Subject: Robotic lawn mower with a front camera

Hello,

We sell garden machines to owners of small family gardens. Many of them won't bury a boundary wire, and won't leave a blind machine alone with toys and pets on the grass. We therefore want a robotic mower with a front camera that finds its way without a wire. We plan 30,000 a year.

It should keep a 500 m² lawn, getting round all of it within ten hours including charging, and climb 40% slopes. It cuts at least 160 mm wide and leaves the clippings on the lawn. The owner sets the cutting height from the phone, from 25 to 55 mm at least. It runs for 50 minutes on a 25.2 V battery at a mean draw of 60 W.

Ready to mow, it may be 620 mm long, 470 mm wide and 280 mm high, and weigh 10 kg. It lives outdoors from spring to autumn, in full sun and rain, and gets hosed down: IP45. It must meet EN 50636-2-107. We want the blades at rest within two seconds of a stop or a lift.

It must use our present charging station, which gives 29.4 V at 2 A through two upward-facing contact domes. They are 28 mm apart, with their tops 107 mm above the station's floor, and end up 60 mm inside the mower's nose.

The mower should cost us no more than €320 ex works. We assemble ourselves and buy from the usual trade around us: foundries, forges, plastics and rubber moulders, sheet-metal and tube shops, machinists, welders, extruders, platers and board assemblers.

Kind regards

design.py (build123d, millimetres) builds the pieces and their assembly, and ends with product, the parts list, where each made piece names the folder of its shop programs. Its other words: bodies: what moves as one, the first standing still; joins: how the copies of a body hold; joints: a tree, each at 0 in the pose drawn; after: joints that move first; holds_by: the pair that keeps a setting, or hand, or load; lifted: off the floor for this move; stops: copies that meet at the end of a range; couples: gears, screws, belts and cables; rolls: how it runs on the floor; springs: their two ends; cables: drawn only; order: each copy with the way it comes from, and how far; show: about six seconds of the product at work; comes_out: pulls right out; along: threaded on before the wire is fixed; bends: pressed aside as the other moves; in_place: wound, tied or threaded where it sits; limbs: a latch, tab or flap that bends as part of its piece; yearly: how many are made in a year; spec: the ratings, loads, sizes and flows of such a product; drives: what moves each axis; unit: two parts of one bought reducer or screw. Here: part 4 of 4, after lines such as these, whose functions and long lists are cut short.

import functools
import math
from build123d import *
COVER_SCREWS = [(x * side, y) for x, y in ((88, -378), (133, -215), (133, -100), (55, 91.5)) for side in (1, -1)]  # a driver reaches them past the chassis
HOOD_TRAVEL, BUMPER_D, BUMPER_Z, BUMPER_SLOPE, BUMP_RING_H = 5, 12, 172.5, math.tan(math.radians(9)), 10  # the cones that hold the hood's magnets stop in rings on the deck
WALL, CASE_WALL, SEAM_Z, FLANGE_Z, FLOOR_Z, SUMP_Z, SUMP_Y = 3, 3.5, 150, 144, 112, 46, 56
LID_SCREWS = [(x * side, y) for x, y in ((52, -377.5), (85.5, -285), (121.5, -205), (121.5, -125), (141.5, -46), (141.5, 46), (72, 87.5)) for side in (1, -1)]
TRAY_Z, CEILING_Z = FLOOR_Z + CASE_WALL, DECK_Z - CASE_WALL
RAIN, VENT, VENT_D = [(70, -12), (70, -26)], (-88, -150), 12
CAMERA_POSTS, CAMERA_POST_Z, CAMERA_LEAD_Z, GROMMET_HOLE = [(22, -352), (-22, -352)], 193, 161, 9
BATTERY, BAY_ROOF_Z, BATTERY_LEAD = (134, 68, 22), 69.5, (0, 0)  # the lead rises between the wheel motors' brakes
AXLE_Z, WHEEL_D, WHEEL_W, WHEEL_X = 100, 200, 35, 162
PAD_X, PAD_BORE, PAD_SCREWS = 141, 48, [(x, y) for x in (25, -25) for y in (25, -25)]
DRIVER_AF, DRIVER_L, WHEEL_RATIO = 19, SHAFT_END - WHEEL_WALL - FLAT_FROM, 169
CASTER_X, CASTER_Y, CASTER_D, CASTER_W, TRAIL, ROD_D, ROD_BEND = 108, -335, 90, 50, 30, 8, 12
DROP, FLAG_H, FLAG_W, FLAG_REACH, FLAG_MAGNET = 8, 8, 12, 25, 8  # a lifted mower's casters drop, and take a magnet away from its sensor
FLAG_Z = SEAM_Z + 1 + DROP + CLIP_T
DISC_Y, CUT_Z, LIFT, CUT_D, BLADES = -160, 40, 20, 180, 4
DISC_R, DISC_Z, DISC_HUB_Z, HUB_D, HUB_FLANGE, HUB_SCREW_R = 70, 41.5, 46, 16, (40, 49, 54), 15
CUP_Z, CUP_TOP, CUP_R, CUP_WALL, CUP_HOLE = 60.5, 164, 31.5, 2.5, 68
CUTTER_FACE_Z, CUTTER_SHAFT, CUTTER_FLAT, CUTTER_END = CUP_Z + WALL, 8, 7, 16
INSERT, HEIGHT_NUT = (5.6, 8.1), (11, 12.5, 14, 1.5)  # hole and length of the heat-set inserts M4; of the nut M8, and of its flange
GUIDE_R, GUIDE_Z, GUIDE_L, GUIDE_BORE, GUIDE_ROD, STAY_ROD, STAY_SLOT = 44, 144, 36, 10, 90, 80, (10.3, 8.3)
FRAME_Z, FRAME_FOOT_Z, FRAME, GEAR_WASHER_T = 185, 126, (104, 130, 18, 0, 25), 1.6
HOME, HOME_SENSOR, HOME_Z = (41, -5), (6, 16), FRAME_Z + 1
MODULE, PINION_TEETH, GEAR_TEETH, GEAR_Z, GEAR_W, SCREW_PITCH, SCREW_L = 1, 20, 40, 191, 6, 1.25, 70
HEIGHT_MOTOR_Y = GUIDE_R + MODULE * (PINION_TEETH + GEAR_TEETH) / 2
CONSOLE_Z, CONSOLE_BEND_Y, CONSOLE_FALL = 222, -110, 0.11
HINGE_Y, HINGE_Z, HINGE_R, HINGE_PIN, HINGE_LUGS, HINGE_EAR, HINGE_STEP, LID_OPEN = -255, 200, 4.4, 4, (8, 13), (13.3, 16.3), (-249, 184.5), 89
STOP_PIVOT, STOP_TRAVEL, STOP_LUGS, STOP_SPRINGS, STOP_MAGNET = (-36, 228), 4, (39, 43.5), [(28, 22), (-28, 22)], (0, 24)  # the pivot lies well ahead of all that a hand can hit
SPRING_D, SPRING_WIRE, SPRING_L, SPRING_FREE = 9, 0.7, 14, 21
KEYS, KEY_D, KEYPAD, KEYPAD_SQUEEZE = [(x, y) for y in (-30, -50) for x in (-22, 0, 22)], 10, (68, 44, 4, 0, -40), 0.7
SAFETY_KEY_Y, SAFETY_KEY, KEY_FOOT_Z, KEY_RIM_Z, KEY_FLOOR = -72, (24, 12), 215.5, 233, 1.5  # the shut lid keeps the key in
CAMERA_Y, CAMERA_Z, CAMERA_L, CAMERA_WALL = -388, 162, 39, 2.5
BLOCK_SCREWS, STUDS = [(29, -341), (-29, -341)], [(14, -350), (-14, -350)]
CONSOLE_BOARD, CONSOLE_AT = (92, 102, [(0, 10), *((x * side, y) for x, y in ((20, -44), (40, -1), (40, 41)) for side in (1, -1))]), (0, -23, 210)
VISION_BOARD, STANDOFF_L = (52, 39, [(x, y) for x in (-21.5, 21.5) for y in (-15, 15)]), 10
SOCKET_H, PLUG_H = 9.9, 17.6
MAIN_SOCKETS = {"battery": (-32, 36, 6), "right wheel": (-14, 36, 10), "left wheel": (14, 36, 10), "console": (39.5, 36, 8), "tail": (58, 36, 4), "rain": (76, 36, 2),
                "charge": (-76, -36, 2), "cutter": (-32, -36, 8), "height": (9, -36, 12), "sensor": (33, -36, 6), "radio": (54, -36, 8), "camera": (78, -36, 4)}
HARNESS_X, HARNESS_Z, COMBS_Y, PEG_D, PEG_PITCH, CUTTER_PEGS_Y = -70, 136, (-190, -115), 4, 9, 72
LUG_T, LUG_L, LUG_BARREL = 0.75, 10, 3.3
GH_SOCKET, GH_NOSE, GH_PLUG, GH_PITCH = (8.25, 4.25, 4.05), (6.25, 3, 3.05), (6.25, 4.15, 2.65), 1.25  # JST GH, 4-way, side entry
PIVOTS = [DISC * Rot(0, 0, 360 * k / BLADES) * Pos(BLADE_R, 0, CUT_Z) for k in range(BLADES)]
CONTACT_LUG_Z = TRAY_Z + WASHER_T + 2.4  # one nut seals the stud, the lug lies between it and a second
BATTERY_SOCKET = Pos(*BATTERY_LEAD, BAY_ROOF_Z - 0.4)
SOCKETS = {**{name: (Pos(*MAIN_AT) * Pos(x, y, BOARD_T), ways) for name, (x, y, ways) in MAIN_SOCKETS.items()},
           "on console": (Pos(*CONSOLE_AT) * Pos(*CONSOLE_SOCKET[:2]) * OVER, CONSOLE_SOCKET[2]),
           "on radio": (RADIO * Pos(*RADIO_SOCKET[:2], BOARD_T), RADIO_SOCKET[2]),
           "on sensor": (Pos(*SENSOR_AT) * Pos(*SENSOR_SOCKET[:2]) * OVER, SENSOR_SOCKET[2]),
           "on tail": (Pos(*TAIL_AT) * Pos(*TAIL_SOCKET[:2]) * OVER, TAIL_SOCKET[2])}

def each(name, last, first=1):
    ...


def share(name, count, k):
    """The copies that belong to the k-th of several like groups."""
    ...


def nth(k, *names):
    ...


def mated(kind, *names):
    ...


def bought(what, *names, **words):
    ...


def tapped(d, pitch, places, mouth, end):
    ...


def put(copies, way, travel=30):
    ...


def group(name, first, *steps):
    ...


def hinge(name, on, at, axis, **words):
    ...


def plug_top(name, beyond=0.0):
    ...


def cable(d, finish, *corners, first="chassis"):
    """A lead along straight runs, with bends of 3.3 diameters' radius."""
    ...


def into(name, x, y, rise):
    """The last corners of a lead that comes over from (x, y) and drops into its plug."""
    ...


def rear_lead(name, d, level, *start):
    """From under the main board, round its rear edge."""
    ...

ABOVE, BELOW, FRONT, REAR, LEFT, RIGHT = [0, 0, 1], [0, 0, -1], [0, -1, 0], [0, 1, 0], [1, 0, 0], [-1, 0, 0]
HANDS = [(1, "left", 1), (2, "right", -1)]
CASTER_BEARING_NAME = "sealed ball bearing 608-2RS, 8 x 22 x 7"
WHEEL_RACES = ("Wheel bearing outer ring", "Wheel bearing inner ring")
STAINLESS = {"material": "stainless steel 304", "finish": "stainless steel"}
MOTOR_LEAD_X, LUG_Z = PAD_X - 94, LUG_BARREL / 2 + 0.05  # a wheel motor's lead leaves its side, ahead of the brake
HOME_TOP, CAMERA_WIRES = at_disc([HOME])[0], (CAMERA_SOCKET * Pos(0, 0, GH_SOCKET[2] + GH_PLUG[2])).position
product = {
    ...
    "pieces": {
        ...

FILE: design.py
        **bought("flanged plain bush 8 x 10 x 10, flange 15, plastic", "Caster bush", "Guide bush", material="filled pa6 with solid lubricant", finish="dark grey plastic", grams=0.55),
        **bought("shaft circlip DIN 471 8 x 0.8, groove 7.6 x 0.9", "Stem circlip", "Axle circlip", material="stainless spring steel 301", finish="stainless steel", grams=0.235, flexible=True),
        **bought("shaft circlip DIN 471 10 x 1, groove 9.6 x 1.1", "Shaft circlip", material="spring steel", finish="blackened steel", grams=0.427, flexible=True),
        **bought("steel spacer sleeve 10.2 x 13 x 6", "Bearing spacer", material="mild steel", finish="zinc steel", grams=2.4),
        **bought("large or penny washer ISO7093 M4, 12 x 1, zinc steel", "Hub washer", material="mild steel", finish="zinc steel", grams=0.77),
        **bought("large or penny washer ISO7093 M5, 15 x 1, zinc steel", "Wheel washer", material="mild steel", finish="zinc steel", grams=1.2),
        **bought("BEARING 6900", *WHEEL_RACES),
        **bought(CASTER_BEARING_NAME, "Caster bearing inner ring", material="bearing steel", finish="steel", grams=4),
        **bought(CASTER_BEARING_NAME, "Caster bearing outer ring", material="bearing steel", finish="steel", grams=8),
        **bought("bonded seal M3, 3 x 5.7 x 1, nitrile", "Gearbox screw seal", "Electrode seal", "Stud seal", material="rubber", finish="black rubber", grams=0.1),  # only the lip is rubber, in a steel ring that takes the clamp
        **bought("ORING 50x2", "Flange O-ring"),
        **bought("ORING 36x1.5", "Motor O-ring"),
        **bought("MAGNET 6x3", "Hood magnet", "Lid magnet", "Key magnet", "Home magnet"),
        **bought("MAGNET 8x8", "Catch magnet", "Lift magnet"),
        **bought("MAGNET 10x3", "Stop magnet", "Tail magnet"),
        **bought("TAPPING 3.9x16", "Lid screw", "Cover screw", "Hatch screw", **STAINLESS),
        **bought("TAPPING 3.9x13", "Flange screw", "Ring screw", "Frame screw", "Camera foot screw", "Block screw", **STAINLESS),
        **bought("TAPPING 2.9x9.5", "Caster screw", "Camera screw", "Main board screw", "Console board screw", "Radio board screw", "Sensor board screw", "Tail board screw", **STAINLESS),
        # The metric screws of drives, mounts, guard, disc and blades carry a locking patch, the contact studs a sealing patch under their first nut
        **bought("ISO4762 M2.5x6", "Height motor screw"),
        **bought("ISO4762 M3x10", "Gearbox screw", **STAINLESS),
        **bought("ISO4762 M5x10", "Wheel screw", **STAINLESS),
        **bought("ISO7380 M4x8", "Disc screw", "Mount screw", **STAINLESS),
        **bought("ISO7380 M4x10", "Hub screw", **STAINLESS),
        **bought("ISO7380 M3x8", "Cutter motor screw", **STAINLESS),
        **bought("ISO7380 M3x10", "Guard screw", **STAINLESS),
        **bought("ISO7045 M3x5", "Vision board screw"),
        **bought("ISO7045 M3x10", "Rain electrode", **STAINLESS),
        **bought("ISO7045 M3x20", "Contact stud", **STAINLESS),
        **bought("ISO4032 M3", "Rain nut", "Stud nut", "Contact nut"),
        **bought("DIN137 M3", "Rain wave washer", "Contact wave washer", material="stainless spring steel 301", finish="stainless steel"),
        **bought("ISO7089 M3", "Guard washer", **STAINLESS),
        **bought("ISO7089 M4", "Mount washer", **STAINLESS),
        **bought("ISO7089 M8", "Thrust washer", "Gear washer", **STAINLESS),
        **bought("DIN6799 7", "Height screw clip"),
        **bought("knurled heat-set insert M4 x 8.1, for a hole of 5.6", "Blade insert", "Mount insert", material="brass", finish="brass", grams=0.9, threads=tapped(4, 0.7, [(0, 0)], 1, INSERT[1])),
        **bought("flanged knurled press-in insert M8 x 14 for light metal, for a hole of 11", "Height nut", material="brass", finish="brass", grams=6, threads=tapped(8, SCREW_PITCH, [(0, 0)], -1, HEIGHT_NUT[1])),
        **bought("blind clinch standoff BSO-M3-10", "Standoff", material="mild steel", finish="zinc steel", grams=0.94, threads=tapped(3, 0.5, [(0, 0)], STANDOFF_L, STANDOFF_L - 4)),
        **bought(f"ISO2338 8x{GUIDE_ROD}", "Guide rod"),
        **bought(f"ISO2338 8x{STAY_ROD}", "Stay rod"),
        **bought("grooved pin ISO 8740 4 x 32", "Lid pin", grams=3.2, **STAINLESS),
        **bought("grooved pin ISO 8740 3 x 10", "Stop pin", grams=0.55, **STAINLESS)},
    "bodies": {
        "chassis": ["Chassis tub-1"],
        **{f"{hand} wheel": nth(k, "Wheel shaft", "Bearing spacer", "Shaft circlip", "Wheel driver", "Wheel", "Tyre", "Wheel washer", "Wheel screw", "Wheel cap") + share("Wheel bearing inner ring", 2, k) for k, hand, _ in HANDS},
        **{f"{hand} rotor": nth(k, "Wheel rotor") for k, hand, _ in HANDS},
        **{f"{hand} lift flag": nth(k, "Lift flag", "Lift magnet") for k, hand, _ in HANDS},
        **{f"{hand} caster": nth(k, "Caster rod", "Thrust washer") + share("Stem circlip", 3, k) + [c for name in ("Axle circlip", "Caster bearing inner ring") for c in share(name, 2, k)] for k, hand, _ in HANDS},
        **{f"{hand} caster wheel": nth(k, "Caster wheel", "Caster cap") + share("Caster bearing outer ring", 2, k) + share("Caster screw", 3, k) for k, hand, _ in HANDS},
        "cutter carriage": nth(1, "Motor cup", "Height nut", "Motor O-ring", "Cutter motor", "Disc guard", "Home magnet") + each("Guide bush", 2) + [c for name in ("Cutter motor screw", "Guard washer", "Guard screw") for c in each(name, 4)],
        "disc": nth(1, "Cutter rotor", "Disc hub", "Hub washer", "Hub screw", "Cutting disc") + each("Disc screw", 3) + each("Blade screw", BLADES) + each("Blade insert", BLADES),
        **{f"blade {k + 1}": [f"Blade-{k + 1}"] for k in range(BLADES)},
        "height screw": nth(1, "Height screw", "Height gear", "Height screw clip"),
        "height pinion": nth(1, "Height motor shaft", "Height pinion"),
        "hood": nth(1, "Hood", "Top cover", "Tail magnet") + each("Cover screw", len(COVER_SCREWS)) + each("Hood magnet", 2) + [c for name in ("Mount head", "Mount washer", "Mount screw") for c in each(name, 4)],
        "console lid": ["Console lid-1", *each("Lid magnet", 2)],
        "stop button": nth(1, "Stop button", "Stop magnet"),
        "safety key": nth(1, "Safety key", "Key magnet")},
    "joins": [
        *[join for k in (1, 2) for join in (
            [*nth(k, "Tyre", "Wheel"), "overmould"], [*nth(k, "Wheel cap", "Wheel"), "snap"], [*nth(k, "Shaft seal", "Motor flange"), "press"],
            [f"Hood magnet-{k}", "Hood-1", "press"], [f"Stop pin-{k}", "Chassis lid-1", "press"], [f"Guide bush-{k}", "Motor cup-1", "press"],
            [f"Lid magnet-{k}", "Console lid-1", "glue"], [*nth(k, "Lift magnet", "Lift flag"), "glue"])],
        *[join for k in range(1, 5) for join in (
            [f"Wheel bearing outer ring-{k}", f"Motor flange-{(k + 1) // 2}", "press"], [f"Wheel bearing inner ring-{k}", f"Wheel shaft-{(k + 1) // 2}", "press"],
            [f"Caster bush-{k}", "Chassis tub-1", "press"], [f"Standoff-{k}", "Camera back-1", "press"],
            [f"Caster bearing outer ring-{k}", f"Caster wheel-{(k + 1) // 2}", "press"])],  # circlips also trap bushes and bearings; the standoffs are clinched
        *[[copy, "Cutting disc-1", "press"] for copy in each("Blade insert", BLADES)],  # pressed in hot
        *[[copy, seat, "press"] for copy, seat in zip(each("Mount insert", 4), ["Chassis tub-1"] * 2 + ["Chassis lid-1"] * 2)],  # pressed in hot
        *[[*nth(1, a, b), "press"] for a, b in (("Height pinion", "Height motor shaft"), ("Lid pin", "Chassis lid"), ("Catch magnet", "Chassis lid"), ("Height nut", "Motor cup"), ("Home sensor", "Height frame"), ("Guide rod", "Chassis tub"), ("Stay rod", "Chassis tub"))],
        *[[*nth(1, a, b), "glue"] for a, b in (("Stop magnet", "Stop button"), ("Key magnet", "Safety key"), ("Tail magnet", "Top cover"), ("Home magnet", "Motor cup"))],
        *[[*nth(1, a, b), "snap"] for a, b in (("Battery plug", "Battery"), ("Vent", "Chassis lid"), ("Lid grommet", "Chassis lid"), ("Camera grommet", "Camera back"), ("Camera plug", "Camera socket"))],
        *[[*nth(1, a, b), "glue"] for a, b in (("Camera glass", "Camera housing"), ("Light guide", "Camera glass"), ("Gap pad", "Camera back"))],
        *[[*nth(1, a, b), "solder"] for a, b in (("Camera module", "Vision board"), ("Vision computer", "Vision board"), ("Camera socket", "Vision board"), ("Satellite antenna", "Radio board"))],
        *[[*mated("Socket", name), "Main board-1" if name in MAIN_SOCKETS else f"{name[3:].capitalize()} board-1", "solder"] for name in SOCKETS],
        *[[*mated("Plug", name), *mated("Socket", name), "snap"] for name in SOCKETS]],
    "joints": [
        *[joint for _, hand, side in HANDS for joint in (
            hinge(f"{hand} wheel", "chassis", (side * WHEEL_X, 0, AXLE_Z), LEFT), hinge(f"{hand} rotor", "chassis", (side * PAD_X, 0, AXLE_Z), LEFT),
            {"name": f"{hand} caster drop", "type": "slide", "on": "chassis", "moves": f"{hand} lift flag", "at": [side * CASTER_X, CASTER_Y, SEAM_Z], "axis": ABOVE, "range": [-DROP, 0], "lifted": True, "holds_by": "load"},
            hinge(f"{hand} caster", f"{hand} lift flag", (side * CASTER_X, CASTER_Y, FLAG_Z), ABOVE), hinge(f"{hand} caster wheel", f"{hand} caster", (side * CASTER_X, CASTER_Y + TRAIL, CASTER_D / 2), LEFT))],
        {"name": "cutting height", "type": "slide", "on": "chassis", "moves": "cutter carriage", "at": [0, DISC_Y, CUP_TOP], "axis": ABOVE, "range": [-LIFT, LIFT]},
        hinge("height screw", "chassis", (0, DISC_Y + GUIDE_R, GEAR_Z), ABOVE),
        hinge("height pinion", "chassis", (0, DISC_Y + HEIGHT_MOTOR_Y, GEAR_Z), ABOVE),
        hinge("disc", "cutter carriage", (0, DISC_Y, DISC_Z), BELOW),
        *[hinge(f"blade {k + 1}", "disc", pivot.position, ABOVE) for k, pivot in enumerate(PIVOTS)],
        {"name": "hood", "type": "slide", "on": "chassis", "moves": "hood", "at": [0, -122, 196], "axis": REAR, "range": [-HOOD_TRAVEL, HOOD_TRAVEL]},  # it has no guide, and floats every way on its four rubber mounts
        hinge("console lid", "chassis", (0, HINGE_Y, HINGE_Z), LEFT, range=[0, LID_OPEN], holds_by="hand"),
        hinge("stop button", "chassis", (0, *STOP_PIVOT), RIGHT, range=[0, STOP_TRAVEL]),
        {"name": "safety key", "type": "slide", "on": "chassis", "moves": "safety key", "at": [0, SAFETY_KEY_Y, CONSOLE_Z], "axis": ABOVE, "range": [0, 15], "comes_out": True, "holds_by": "hand", "after": {"console lid": LID_OPEN}}],  # it stands in its socket by its weight
    "stops": [
        {"joint": "cutting height", "at": -LIFT, "between": ["Guide bush-1", "Chassis tub-1"]},
        {"joint": "cutting height", "at": LIFT, "between": ["Guide bush-2", "Height frame-1"]},
        *[{"joint": f"{hand} caster drop", "at": at, "between": pair} for k, hand, _ in HANDS
          for at, pair in ((0, [f"Thrust washer-{k}", f"Caster bush-{2 * k}"]), (-DROP, [f"Stem circlip-{3 * k - 1}", f"Caster bush-{2 * k - 1}"]))],
        *[{"joint": "hood", "at": at, "between": ["Hood-1", "Chassis lid-1"]} for at in (-HOOD_TRAVEL, HOOD_TRAVEL)],
        *[{"joint": "console lid", "at": at, "between": ["Console lid-1", "Chassis lid-1"]} for at in (0, LID_OPEN)],
        {"joint": "safety key", "at": 0, "between": ["Safety key-1", "Chassis lid-1"]},
        *[{"joint": "stop button", "at": at, "between": ["Stop button-1", "Chassis lid-1"]} for at in (0, STOP_TRAVEL)]],
    "couples": [
        *[{"follows": f"{hand} rotor", "drive": f"{hand} wheel", "ratio": WHEEL_RATIO, "between": nth(k, "Wheel rotor", "Wheel shaft"), "unit": True} for k, hand, _ in HANDS],
        {"follows": "height screw", "drive": "cutting height", "ratio": -360 / SCREW_PITCH, "between": ["Height screw-1", "Height nut-1"]},
        {"follows": "height pinion", "drive": "height screw", "ratio": -GEAR_TEETH / PINION_TEETH, "between": ["Height pinion-1", "Height gear-1"]}],
    "springs": [
        *[{"copy": f"Stop spring-{k + 1}", "from": ["chassis", [x, y, CONSOLE_Z]], "to": ["stop button", [x, y, CONSOLE_Z + SPRING_L]]} for k, (x, y) in enumerate(STOP_SPRINGS)],
        {"copy": "Bellows-1", "from": ["chassis", [0, DISC_Y, FLOOR_Z]], "to": ["cutter carriage", [0, DISC_Y, CUP_Z]]}],  # a seal that folds, with next to no force
    "limbs": [{"name": f"key {k + 1}", "of": "Keypad-1", "box": [[x - 5.2, y - 5.2, CONSOLE_Z - 6], [x + 5.2, y + 5.2, CONSOLE_Z + 3]], "at": [x, y + 5.2, CONSOLE_Z - CASE_WALL], "axis": LEFT, "range": [0, 4]} for k, (x, y) in enumerate(KEYS)],
    "bends": [[f"Hood mount-{k}", other] for k in range(1, 5) for other in ("Hood-1", *nth(k, "Mount head", "Mount screw"))],
    "rolls": {"along": FRONT, "wheels": [pair for k, hand, _ in HANDS for pair in ([f"{hand} wheel", f"Tyre-{k}"], [f"{hand} caster wheel", f"Caster wheel-{k}"])]},
    "drives": [
        *[{"joint": f"{hand} wheel", "by": nth(k, "Wheel motor", "Wheel rotor"), "rated": 3, "peak": 4.5, "speed": 210} for k, hand, _ in HANDS],
        {"joint": "disc", "by": ["Cutter motor-1", "Cutter rotor-1"], "rated": 0.2, "peak": 0.3, "speed": 17100},
        {"joint": "cutting height", "by": ["Height motor-1", "Height motor shaft-1"], "rated": 50, "peak": 150, "speed": 2}],

    # Rails: battery 25.2 V, 10 A fuse, main switch. Its gate runs through a reed switch under the safety key, and is pulled by the ON key, then held by the controller:
    #   with the key out, or switched off, nothing draws on the battery. Dock 29.4 V 2 A: two contacts, fuse, charge switch, shunt and blocking diode; it also wakes the controller,
    #   which charges only between 0 and 45 C. Drive rail 25.2 V 9 A behind the high-side switch and a shunt; 5 V 3 A from the step-down converter; 3.3 V from regulators.
    # Wheel motors: a three-phase bridge each, whose comparator cuts it at 1.2 A on a shunt. Cutter motor: a bridge that limits at 4.9 A. An 8-way lead carries phases and Hall sensors; the wheels' leads have 10 ways, two of them for the brake.
    # Height motor (limited to 0.19 A, 150 N): H-bridge; its encoder and the home sensor, which switches 6 under the top, share a 12-way plug.
    # Stop button: its magnet gives two linear Hall sensors 9 mT at rest and 20 pressed; two window comparators let the mower run only from 5 to 14, so a lost or reversed magnet stops it.
    #   A Hall switch under the console lid pulls both channels down while that is open. They clear a latch that opens the high-side switch until START is pressed. All on the console lead.
    # With that switch open 330 ohms still feed the bridges, enough to short the windings and too little to turn a motor.
    # Wheel brakes: a transistor each on the drive rail pulls them open at full voltage, then holds them at half, 1 W each; the latch switches both off too, and springs close them.
    # Keys and four lamps: console lead. A buzzer on the main board sounds before the blades start.
    # Lift: a Hall sensor beside each caster's flag (12 mT on the lawn, 3 dropped), sensor lead; two under the magnet by the grip, tail lead; the wheels' currents fall too.
    # Collision: two linear Hall sensors under the hood's magnets, sensor lead. Tilt: inertial unit on the main board.
    # Camera, its computer and lamp (5 V 0.6 A): camera lead. Satellite receiver, active antenna and 4G (5 V 0.8 A): radio lead. Rain: two wires. No fan.
    # The leads from the chassis lid lie loose in loops, long enough to plug them with the lid held 160 above the tub.
    "cables": [
        rear_lead("battery", 4.5, AXLE_Z + 12, tuple((BATTERY_SOCKET * Pos(0, 0, PLUG_H)).position), (*BATTERY_LEAD, AXLE_Z + 12)),  # its slack lets the battery come out to be unplugged
        *[rear_lead(f"{hand} wheel", 4.5, AXLE_Z + 2, (side * MOTOR_LEAD_X, 17, AXLE_Z + 2), (side * MOTOR_LEAD_X, 31.7, AXLE_Z + 2)) for _, hand, side in HANDS],
        cable(5, "black rubber", (8, DISC_Y, CUTTER_FACE_Z + 62), (8, DISC_Y, 140), (-4, DISC_Y, 170), (-4, DISC_Y, 204), (-36, DISC_Y + 14, 204), (-32, -100, 197), plug_top("cutter", 52), plug_top("cutter"), first="cutter carriage"),
        cable(3.5, "grey rubber", (6, DISC_Y + HEIGHT_MOTOR_Y + 6, FRAME_Z - 61), (9, -57, TRAY_Z + 4), *into("height", 9, -59, 12)),
        cable(2, "grey rubber", (*HOME_TOP, HOME_Z + HOME_SENSOR[1]), (*HOME_TOP, 209), (54, -152, 205), (54, -110, 200), (30, -64, 196), *[(u + 4, v, w) for u, v, w in (plug_top("height", 25), plug_top("height"))]),
        cable(5, "blue rubber", (0, CAMERA_Y - 0.2, CAMERA_LEAD_Z), (0, -345.5, CAMERA_LEAD_Z), (-50, -346, 144), (-50, -292, 144), (55, -286, 144), (84, -215, 144), (84, -100, 144), *into("camera", 78, -66, 16.5)),
        *[cable(0.9, colour, (0, CAMERA_Y - 0.2, z), (0, CAMERA_WIRES.Y, z), (CAMERA_WIRES.X, CAMERA_WIRES.Y, z))
          for colour, z in zip(("red rubber", "white rubber", "blue rubber", "black rubber"), (CAMERA_LEAD_Z + k * GH_PITCH for k in (-1.5, -0.5, 0.5, 1.5)))],
        cable(3.5, "grey rubber", plug_top("on sensor"), plug_top("on sensor", 12.4), (-8, -312, 134), (-8, -262, 134), (66, -246, 134), (72, -200, 134), (72, -72, 134), *into("sensor", 45, -58, 12)),
        cable(4, "grey rubber", plug_top("on radio"), plug_top("on radio", 16.4), (35, -278, 156), (62, -278, 156), (62, -100, 156), *into("radio", 62, -66, 14)),
        cable(4, "grey rubber", plug_top("on console"), plug_top("on console", 16), (-20, -7, 160), (-80, -7, 157), (-80, 22, 157), *into("console", 12, 20, 15)),
        cable(3, "grey rubber", plug_top("on tail"), plug_top("on tail", 11.4), (112, 62, 135), (112, 14, 146), *into("tail", 58, 14, 11)),
        *[cable(1.9, colour, (x, y + LUG_L - 2, CONTACT_LUG_Z + LUG_Z), (x, y + 16, CONTACT_LUG_Z + LUG_Z), (x - 4, y + 30, 128 + k), (-54, -280, 128 + k), (HARNESS_X, -215, HARNESS_Z - 4 + k), (HARNESS_X, -74, HARNESS_Z - 4 + k),
                *[(u, v + k - 1.5, w + k * (w > 150)) for u, v, w in into("charge", -76, -58 - 2 * k, 8)]) for (x, y), colour, k in zip(STUDS, ("red rubber", "black rubber"), (3, 0))],
        *[cable(1.4, "yellow rubber", (x + LUG_L - 2, y, CEILING_Z - LUG_Z), (100 - k, y, CEILING_Z - LUG_Z), (100 - k, -38 - k, 156), (116 + k, -38 - k, 156), (116 + k, 56 + k, 156), (90 - k, 56 + k, 156),
                *[(u, v + k - 1.5, w) for u, v, w in into("rain", 90 - k, 36, 11)]) for (x, y), k in zip(RAIN, (0, 3))]],
    "order": [
        {"put": ["Chassis tub-1"]},
        put(["Caster bush-1", "Caster bush-3", "Guide rod-1", "Stay rod-1", *each("Mount insert", 2)], ABOVE, 50),
        put(["Caster bush-2", "Caster bush-4"], BELOW),
        group("carriage", "Motor cup-1", put(["Height nut-1", "Guide bush-1"], BELOW, 100), put(["Guide bush-2", "Home magnet-1"], ABOVE), put("Motor O-ring-1", ABOVE, 130),
              put(nth(1, "Cutter motor", "Cutter rotor"), ABOVE, 140), put(each("Cutter motor screw", 4), BELOW)),
        group("height drive", "Height frame-1", put(nth(1, "Height motor", "Height motor shaft"), BELOW, 80), put(each("Height motor screw", 4), ABOVE), put(["Height pinion-1", "Gear washer-1", "Home sensor-1"], ABOVE),
              put("Height gear-1", ABOVE), put("Height screw-1", ABOVE, 90), {"put": ["Height screw clip-1"], "path": [[-13, 0, 0], [0, 0, -70]]}, put("@carriage", BELOW, 60)),
        put("@height drive", ABOVE, 150),
        put(each("Frame screw", 4), ABOVE, 90),
        put("Bellows-1", BELOW, 80), put("Bellows ring-1", BELOW, 80), put(each("Ring screw", 4), BELOW, 80),
        put("Disc guard-1", BELOW), put(each("Guard washer", 4), BELOW), put(each("Guard screw", 4), BELOW),
        *[step for k, hand, side in HANDS for step in (
            group(f"{hand} drive", nth(k, "Wheel gearbox", "Wheel motor", "Wheel rotor", "Wheel shaft"), put(nth(k, "Motor flange"), [side, 0, 0], 60),
                  *[put(copies, [side, 0, 0], 50) for copies in (nth(2 * k - 1, *WHEEL_RACES), nth(k, "Bearing spacer"), nth(2 * k, *WHEEL_RACES), nth(k, "Shaft circlip"), share("Gearbox screw seal", 4, k), share("Gearbox screw", 4, k))],
                  put(nth(k, "Shaft seal"), [side, 0, 0], 50), put(nth(k, "Flange O-ring"), [-side, 0, 0], 130)),
            put(f"@{hand} drive", [side, 0, 0], 130), put(share("Flange screw", 4, k), [side, 0, 0], 60),
            group(f"{hand} drum", nth(k, "Caster wheel"), *[put(nth(2 * k - 1 + j, "Caster bearing outer ring", "Caster bearing inner ring"), way) for j, way in enumerate((RIGHT, LEFT))]),
            group(f"{hand} caster", nth(k, "Caster rod"), put(f"Axle circlip-{2 * k - 1}", LEFT, 45), put(f"@{hand} drum", LEFT, 50), put(f"Axle circlip-{2 * k}", LEFT), put(nth(k, "Caster cap"), LEFT),
                  put(share("Caster screw", 3, k), LEFT), put(f"Stem circlip-{3 * k - 2}", ABOVE, 60), put(nth(k, "Thrust washer"), ABOVE, 60)),
            put(f"@{hand} caster", BELOW, 75), put(f"Stem circlip-{3 * k - 1}", ABOVE))],
        put("Charging block-1", BELOW, 40), put(each("Block screw", 2), BELOW), put(each("Charging contact", 2), BELOW), put(each("Contact wave washer", 2), BELOW), put(each("Contact stud", 2), BELOW),
        put(each("Stud seal", 2), ABOVE, 45), put(each("Stud nut", 2), ABOVE, 45), put(each("Contact lug", 2), ABOVE, 45), put(each("Contact nut", 2), ABOVE, 45),
        group("main board", "Main board-1", put(mated("Socket", *MAIN_SOCKETS), ABOVE)),
        put("@main board", ABOVE, 40), put(each("Main board screw", 6), ABOVE, 40), put(mated("Plug", *MAIN_SOCKETS), ABOVE),
        group("console board", "Console board-1", put(mated("Socket", "on console"), BELOW)),
        group("radio board", "Radio board-1", put(mated("Socket", "on radio"), BELOW), put("Satellite antenna-1", ABOVE)),
        group("sensor board", "Sensor board-1", put(mated("Socket", "on sensor"), BELOW)),
        group("tail board", "Tail board-1", put(mated("Socket", "on tail"), BELOW)),
        group("vision board", "Vision board-1", put("Camera module-1", FRONT), put(nth(1, "Vision computer", "Camera socket"), REAR), put("Camera plug-1", RIGHT, 10)),
        group("camera front", "Camera housing-1", put("Camera glass-1", REAR, 45), put("Light guide-1", REAR, 45)),
        group("camera", "Camera back-1", put(each("Standoff", 4), REAR, 45), put("Camera grommet-1", FRONT), put(["Camera seal-1", "Gap pad-1"], FRONT), put("@vision board", FRONT), put(each("Vision board screw", 4), FRONT),
              put("@camera front", FRONT, 50), put(each("Camera screw", 4), REAR, 45)),
        group("stop button", "Stop button-1", put("Stop magnet-1", BELOW)),
        group("console lid", "Console lid-1", put(each("Lid magnet", 2), BELOW)),
        group("safety key", "Safety key-1", put("Key magnet-1", ABOVE)),
        group("lid", "Chassis lid-1", put(["Keypad-1", "Catch magnet-1"], BELOW, 80), put(["@console board"], BELOW, 80), put(each("Console board screw", len(CONSOLE_BOARD[2])), BELOW, 80), put("@radio board", BELOW, 60), put(each("Radio board screw", 2), BELOW, 60),
              put("Lid grommet-1", FRONT), put("@sensor board", BELOW), put("@tail board", BELOW), put([*each("Sensor board screw", 3), *each("Tail board screw", 2)], BELOW),
              put(mated("Plug", "on console", "on radio", "on sensor", "on tail"), BELOW, 70), put(each("Mount insert", 4, 3), ABOVE, 60),
              put(each("Electrode seal", 2), ABOVE, 60), put(["Vent-1", *each("Rain electrode", 2), *each("Stop spring", 2)], ABOVE, 60), put(each("Rain lug", 2), BELOW), put(each("Rain wave washer", 2), BELOW), put(each("Rain nut", 2), BELOW),
              put("@stop button", ABOVE), put("Stop pin-1", LEFT), put("Stop pin-2", RIGHT), put("@safety key", ABOVE), put("@console lid", ABOVE, 40), put("Lid pin-1", LEFT, 90), put("@camera", ABOVE, 70), put(each("Camera foot screw", 2), ABOVE)),
        put("Chassis gasket-1", ABOVE, 60), put("@lid", ABOVE, 90), put(each("Lid screw", len(LID_SCREWS)), ABOVE, 60),
        *[step for k, hand, _ in HANDS for step in (
            group(f"{hand} lift flag", nth(k, "Lift flag"), put(nth(k, "Lift magnet"), ABOVE)), put(f"@{hand} lift flag", ABOVE), put(f"Stem circlip-{3 * k}", ABOVE))],
        *[put(nth(k, "Mount foot", "Hood mount", "Mount head"), ABOVE, 50) for k in range(1, 5)],
        *[step for k, hand, side in HANDS for step in (
            group(f"{hand} wheel", nth(k, "Wheel"), {"put": nth(k, "Tyre"), "in_place": "poured"}),  # injection moulded onto the wheel
            *[put(copy, [side, 0, 0], 40) for copy in (f"Wheel driver-{k}", f"@{hand} wheel", *nth(k, "Wheel washer", "Wheel screw", "Wheel cap"))])],
        *[put(copy, BELOW) for copy in nth(1, "Disc hub", "Hub washer", "Hub screw")],
        group("disc", "Cutting disc-1", put(each("Blade insert", BLADES), BELOW), put(each("Blade", BLADES), BELOW), put(each("Blade screw", BLADES), BELOW)),
        put("@disc", BELOW), put(each("Disc screw", 3), BELOW),
        group("battery", "Battery-1", put("Battery plug-1", ABOVE)),
        put("@battery", BELOW, 55),
        group("hatch", "Battery hatch-1", put("Hatch seal-1", ABOVE), put("Battery pad-1", ABOVE)),
        put("@hatch", BELOW), put(each("Hatch screw", 4), BELOW),
        group("hood", "Hood-1", put(each("Hood magnet", 2), ABOVE, 60)),
        {"put": ["@hood"], "path": [[0, 0, 40], [0, -30, 0], [0, 0, 200]]}, put(each("Mount washer", 4), ABOVE, 70), put(each("Mount screw", 4), ABOVE, 70),
        group("top cover", "Top cover-1", put("Tail magnet-1", BELOW)),
        put("@top cover", ABOVE, 150), put(each("Cover screw", len(COVER_SCREWS)), BELOW, 230)],
    "show": [
        {"move": {"cutting height": -LIFT, "disc": 720}, "seconds": 1.2},
        {"move": {"roll": 500, "disc": 3600}, "seconds": 2, "steady": True},
        {"move": {"hood": HOOD_TRAVEL}, "seconds": 0.3},
        {"move": {"hood": 0, "roll": 350, "left caster": 180, "right caster": -180, "cutting height": LIFT, "disc": 5040}, "seconds": 1.5},
        {"move": {"stop button": STOP_TRAVEL}, "seconds": 0.3},
        {"move": {"stop button": 0, "console lid": LID_OPEN}, "seconds": 0.9}],
    "spec": {"size": [555, 423, 247], "grams": 9200, "volts": 25.2, "watts": 60, "ip": 45, "run_hours": 0.83}}
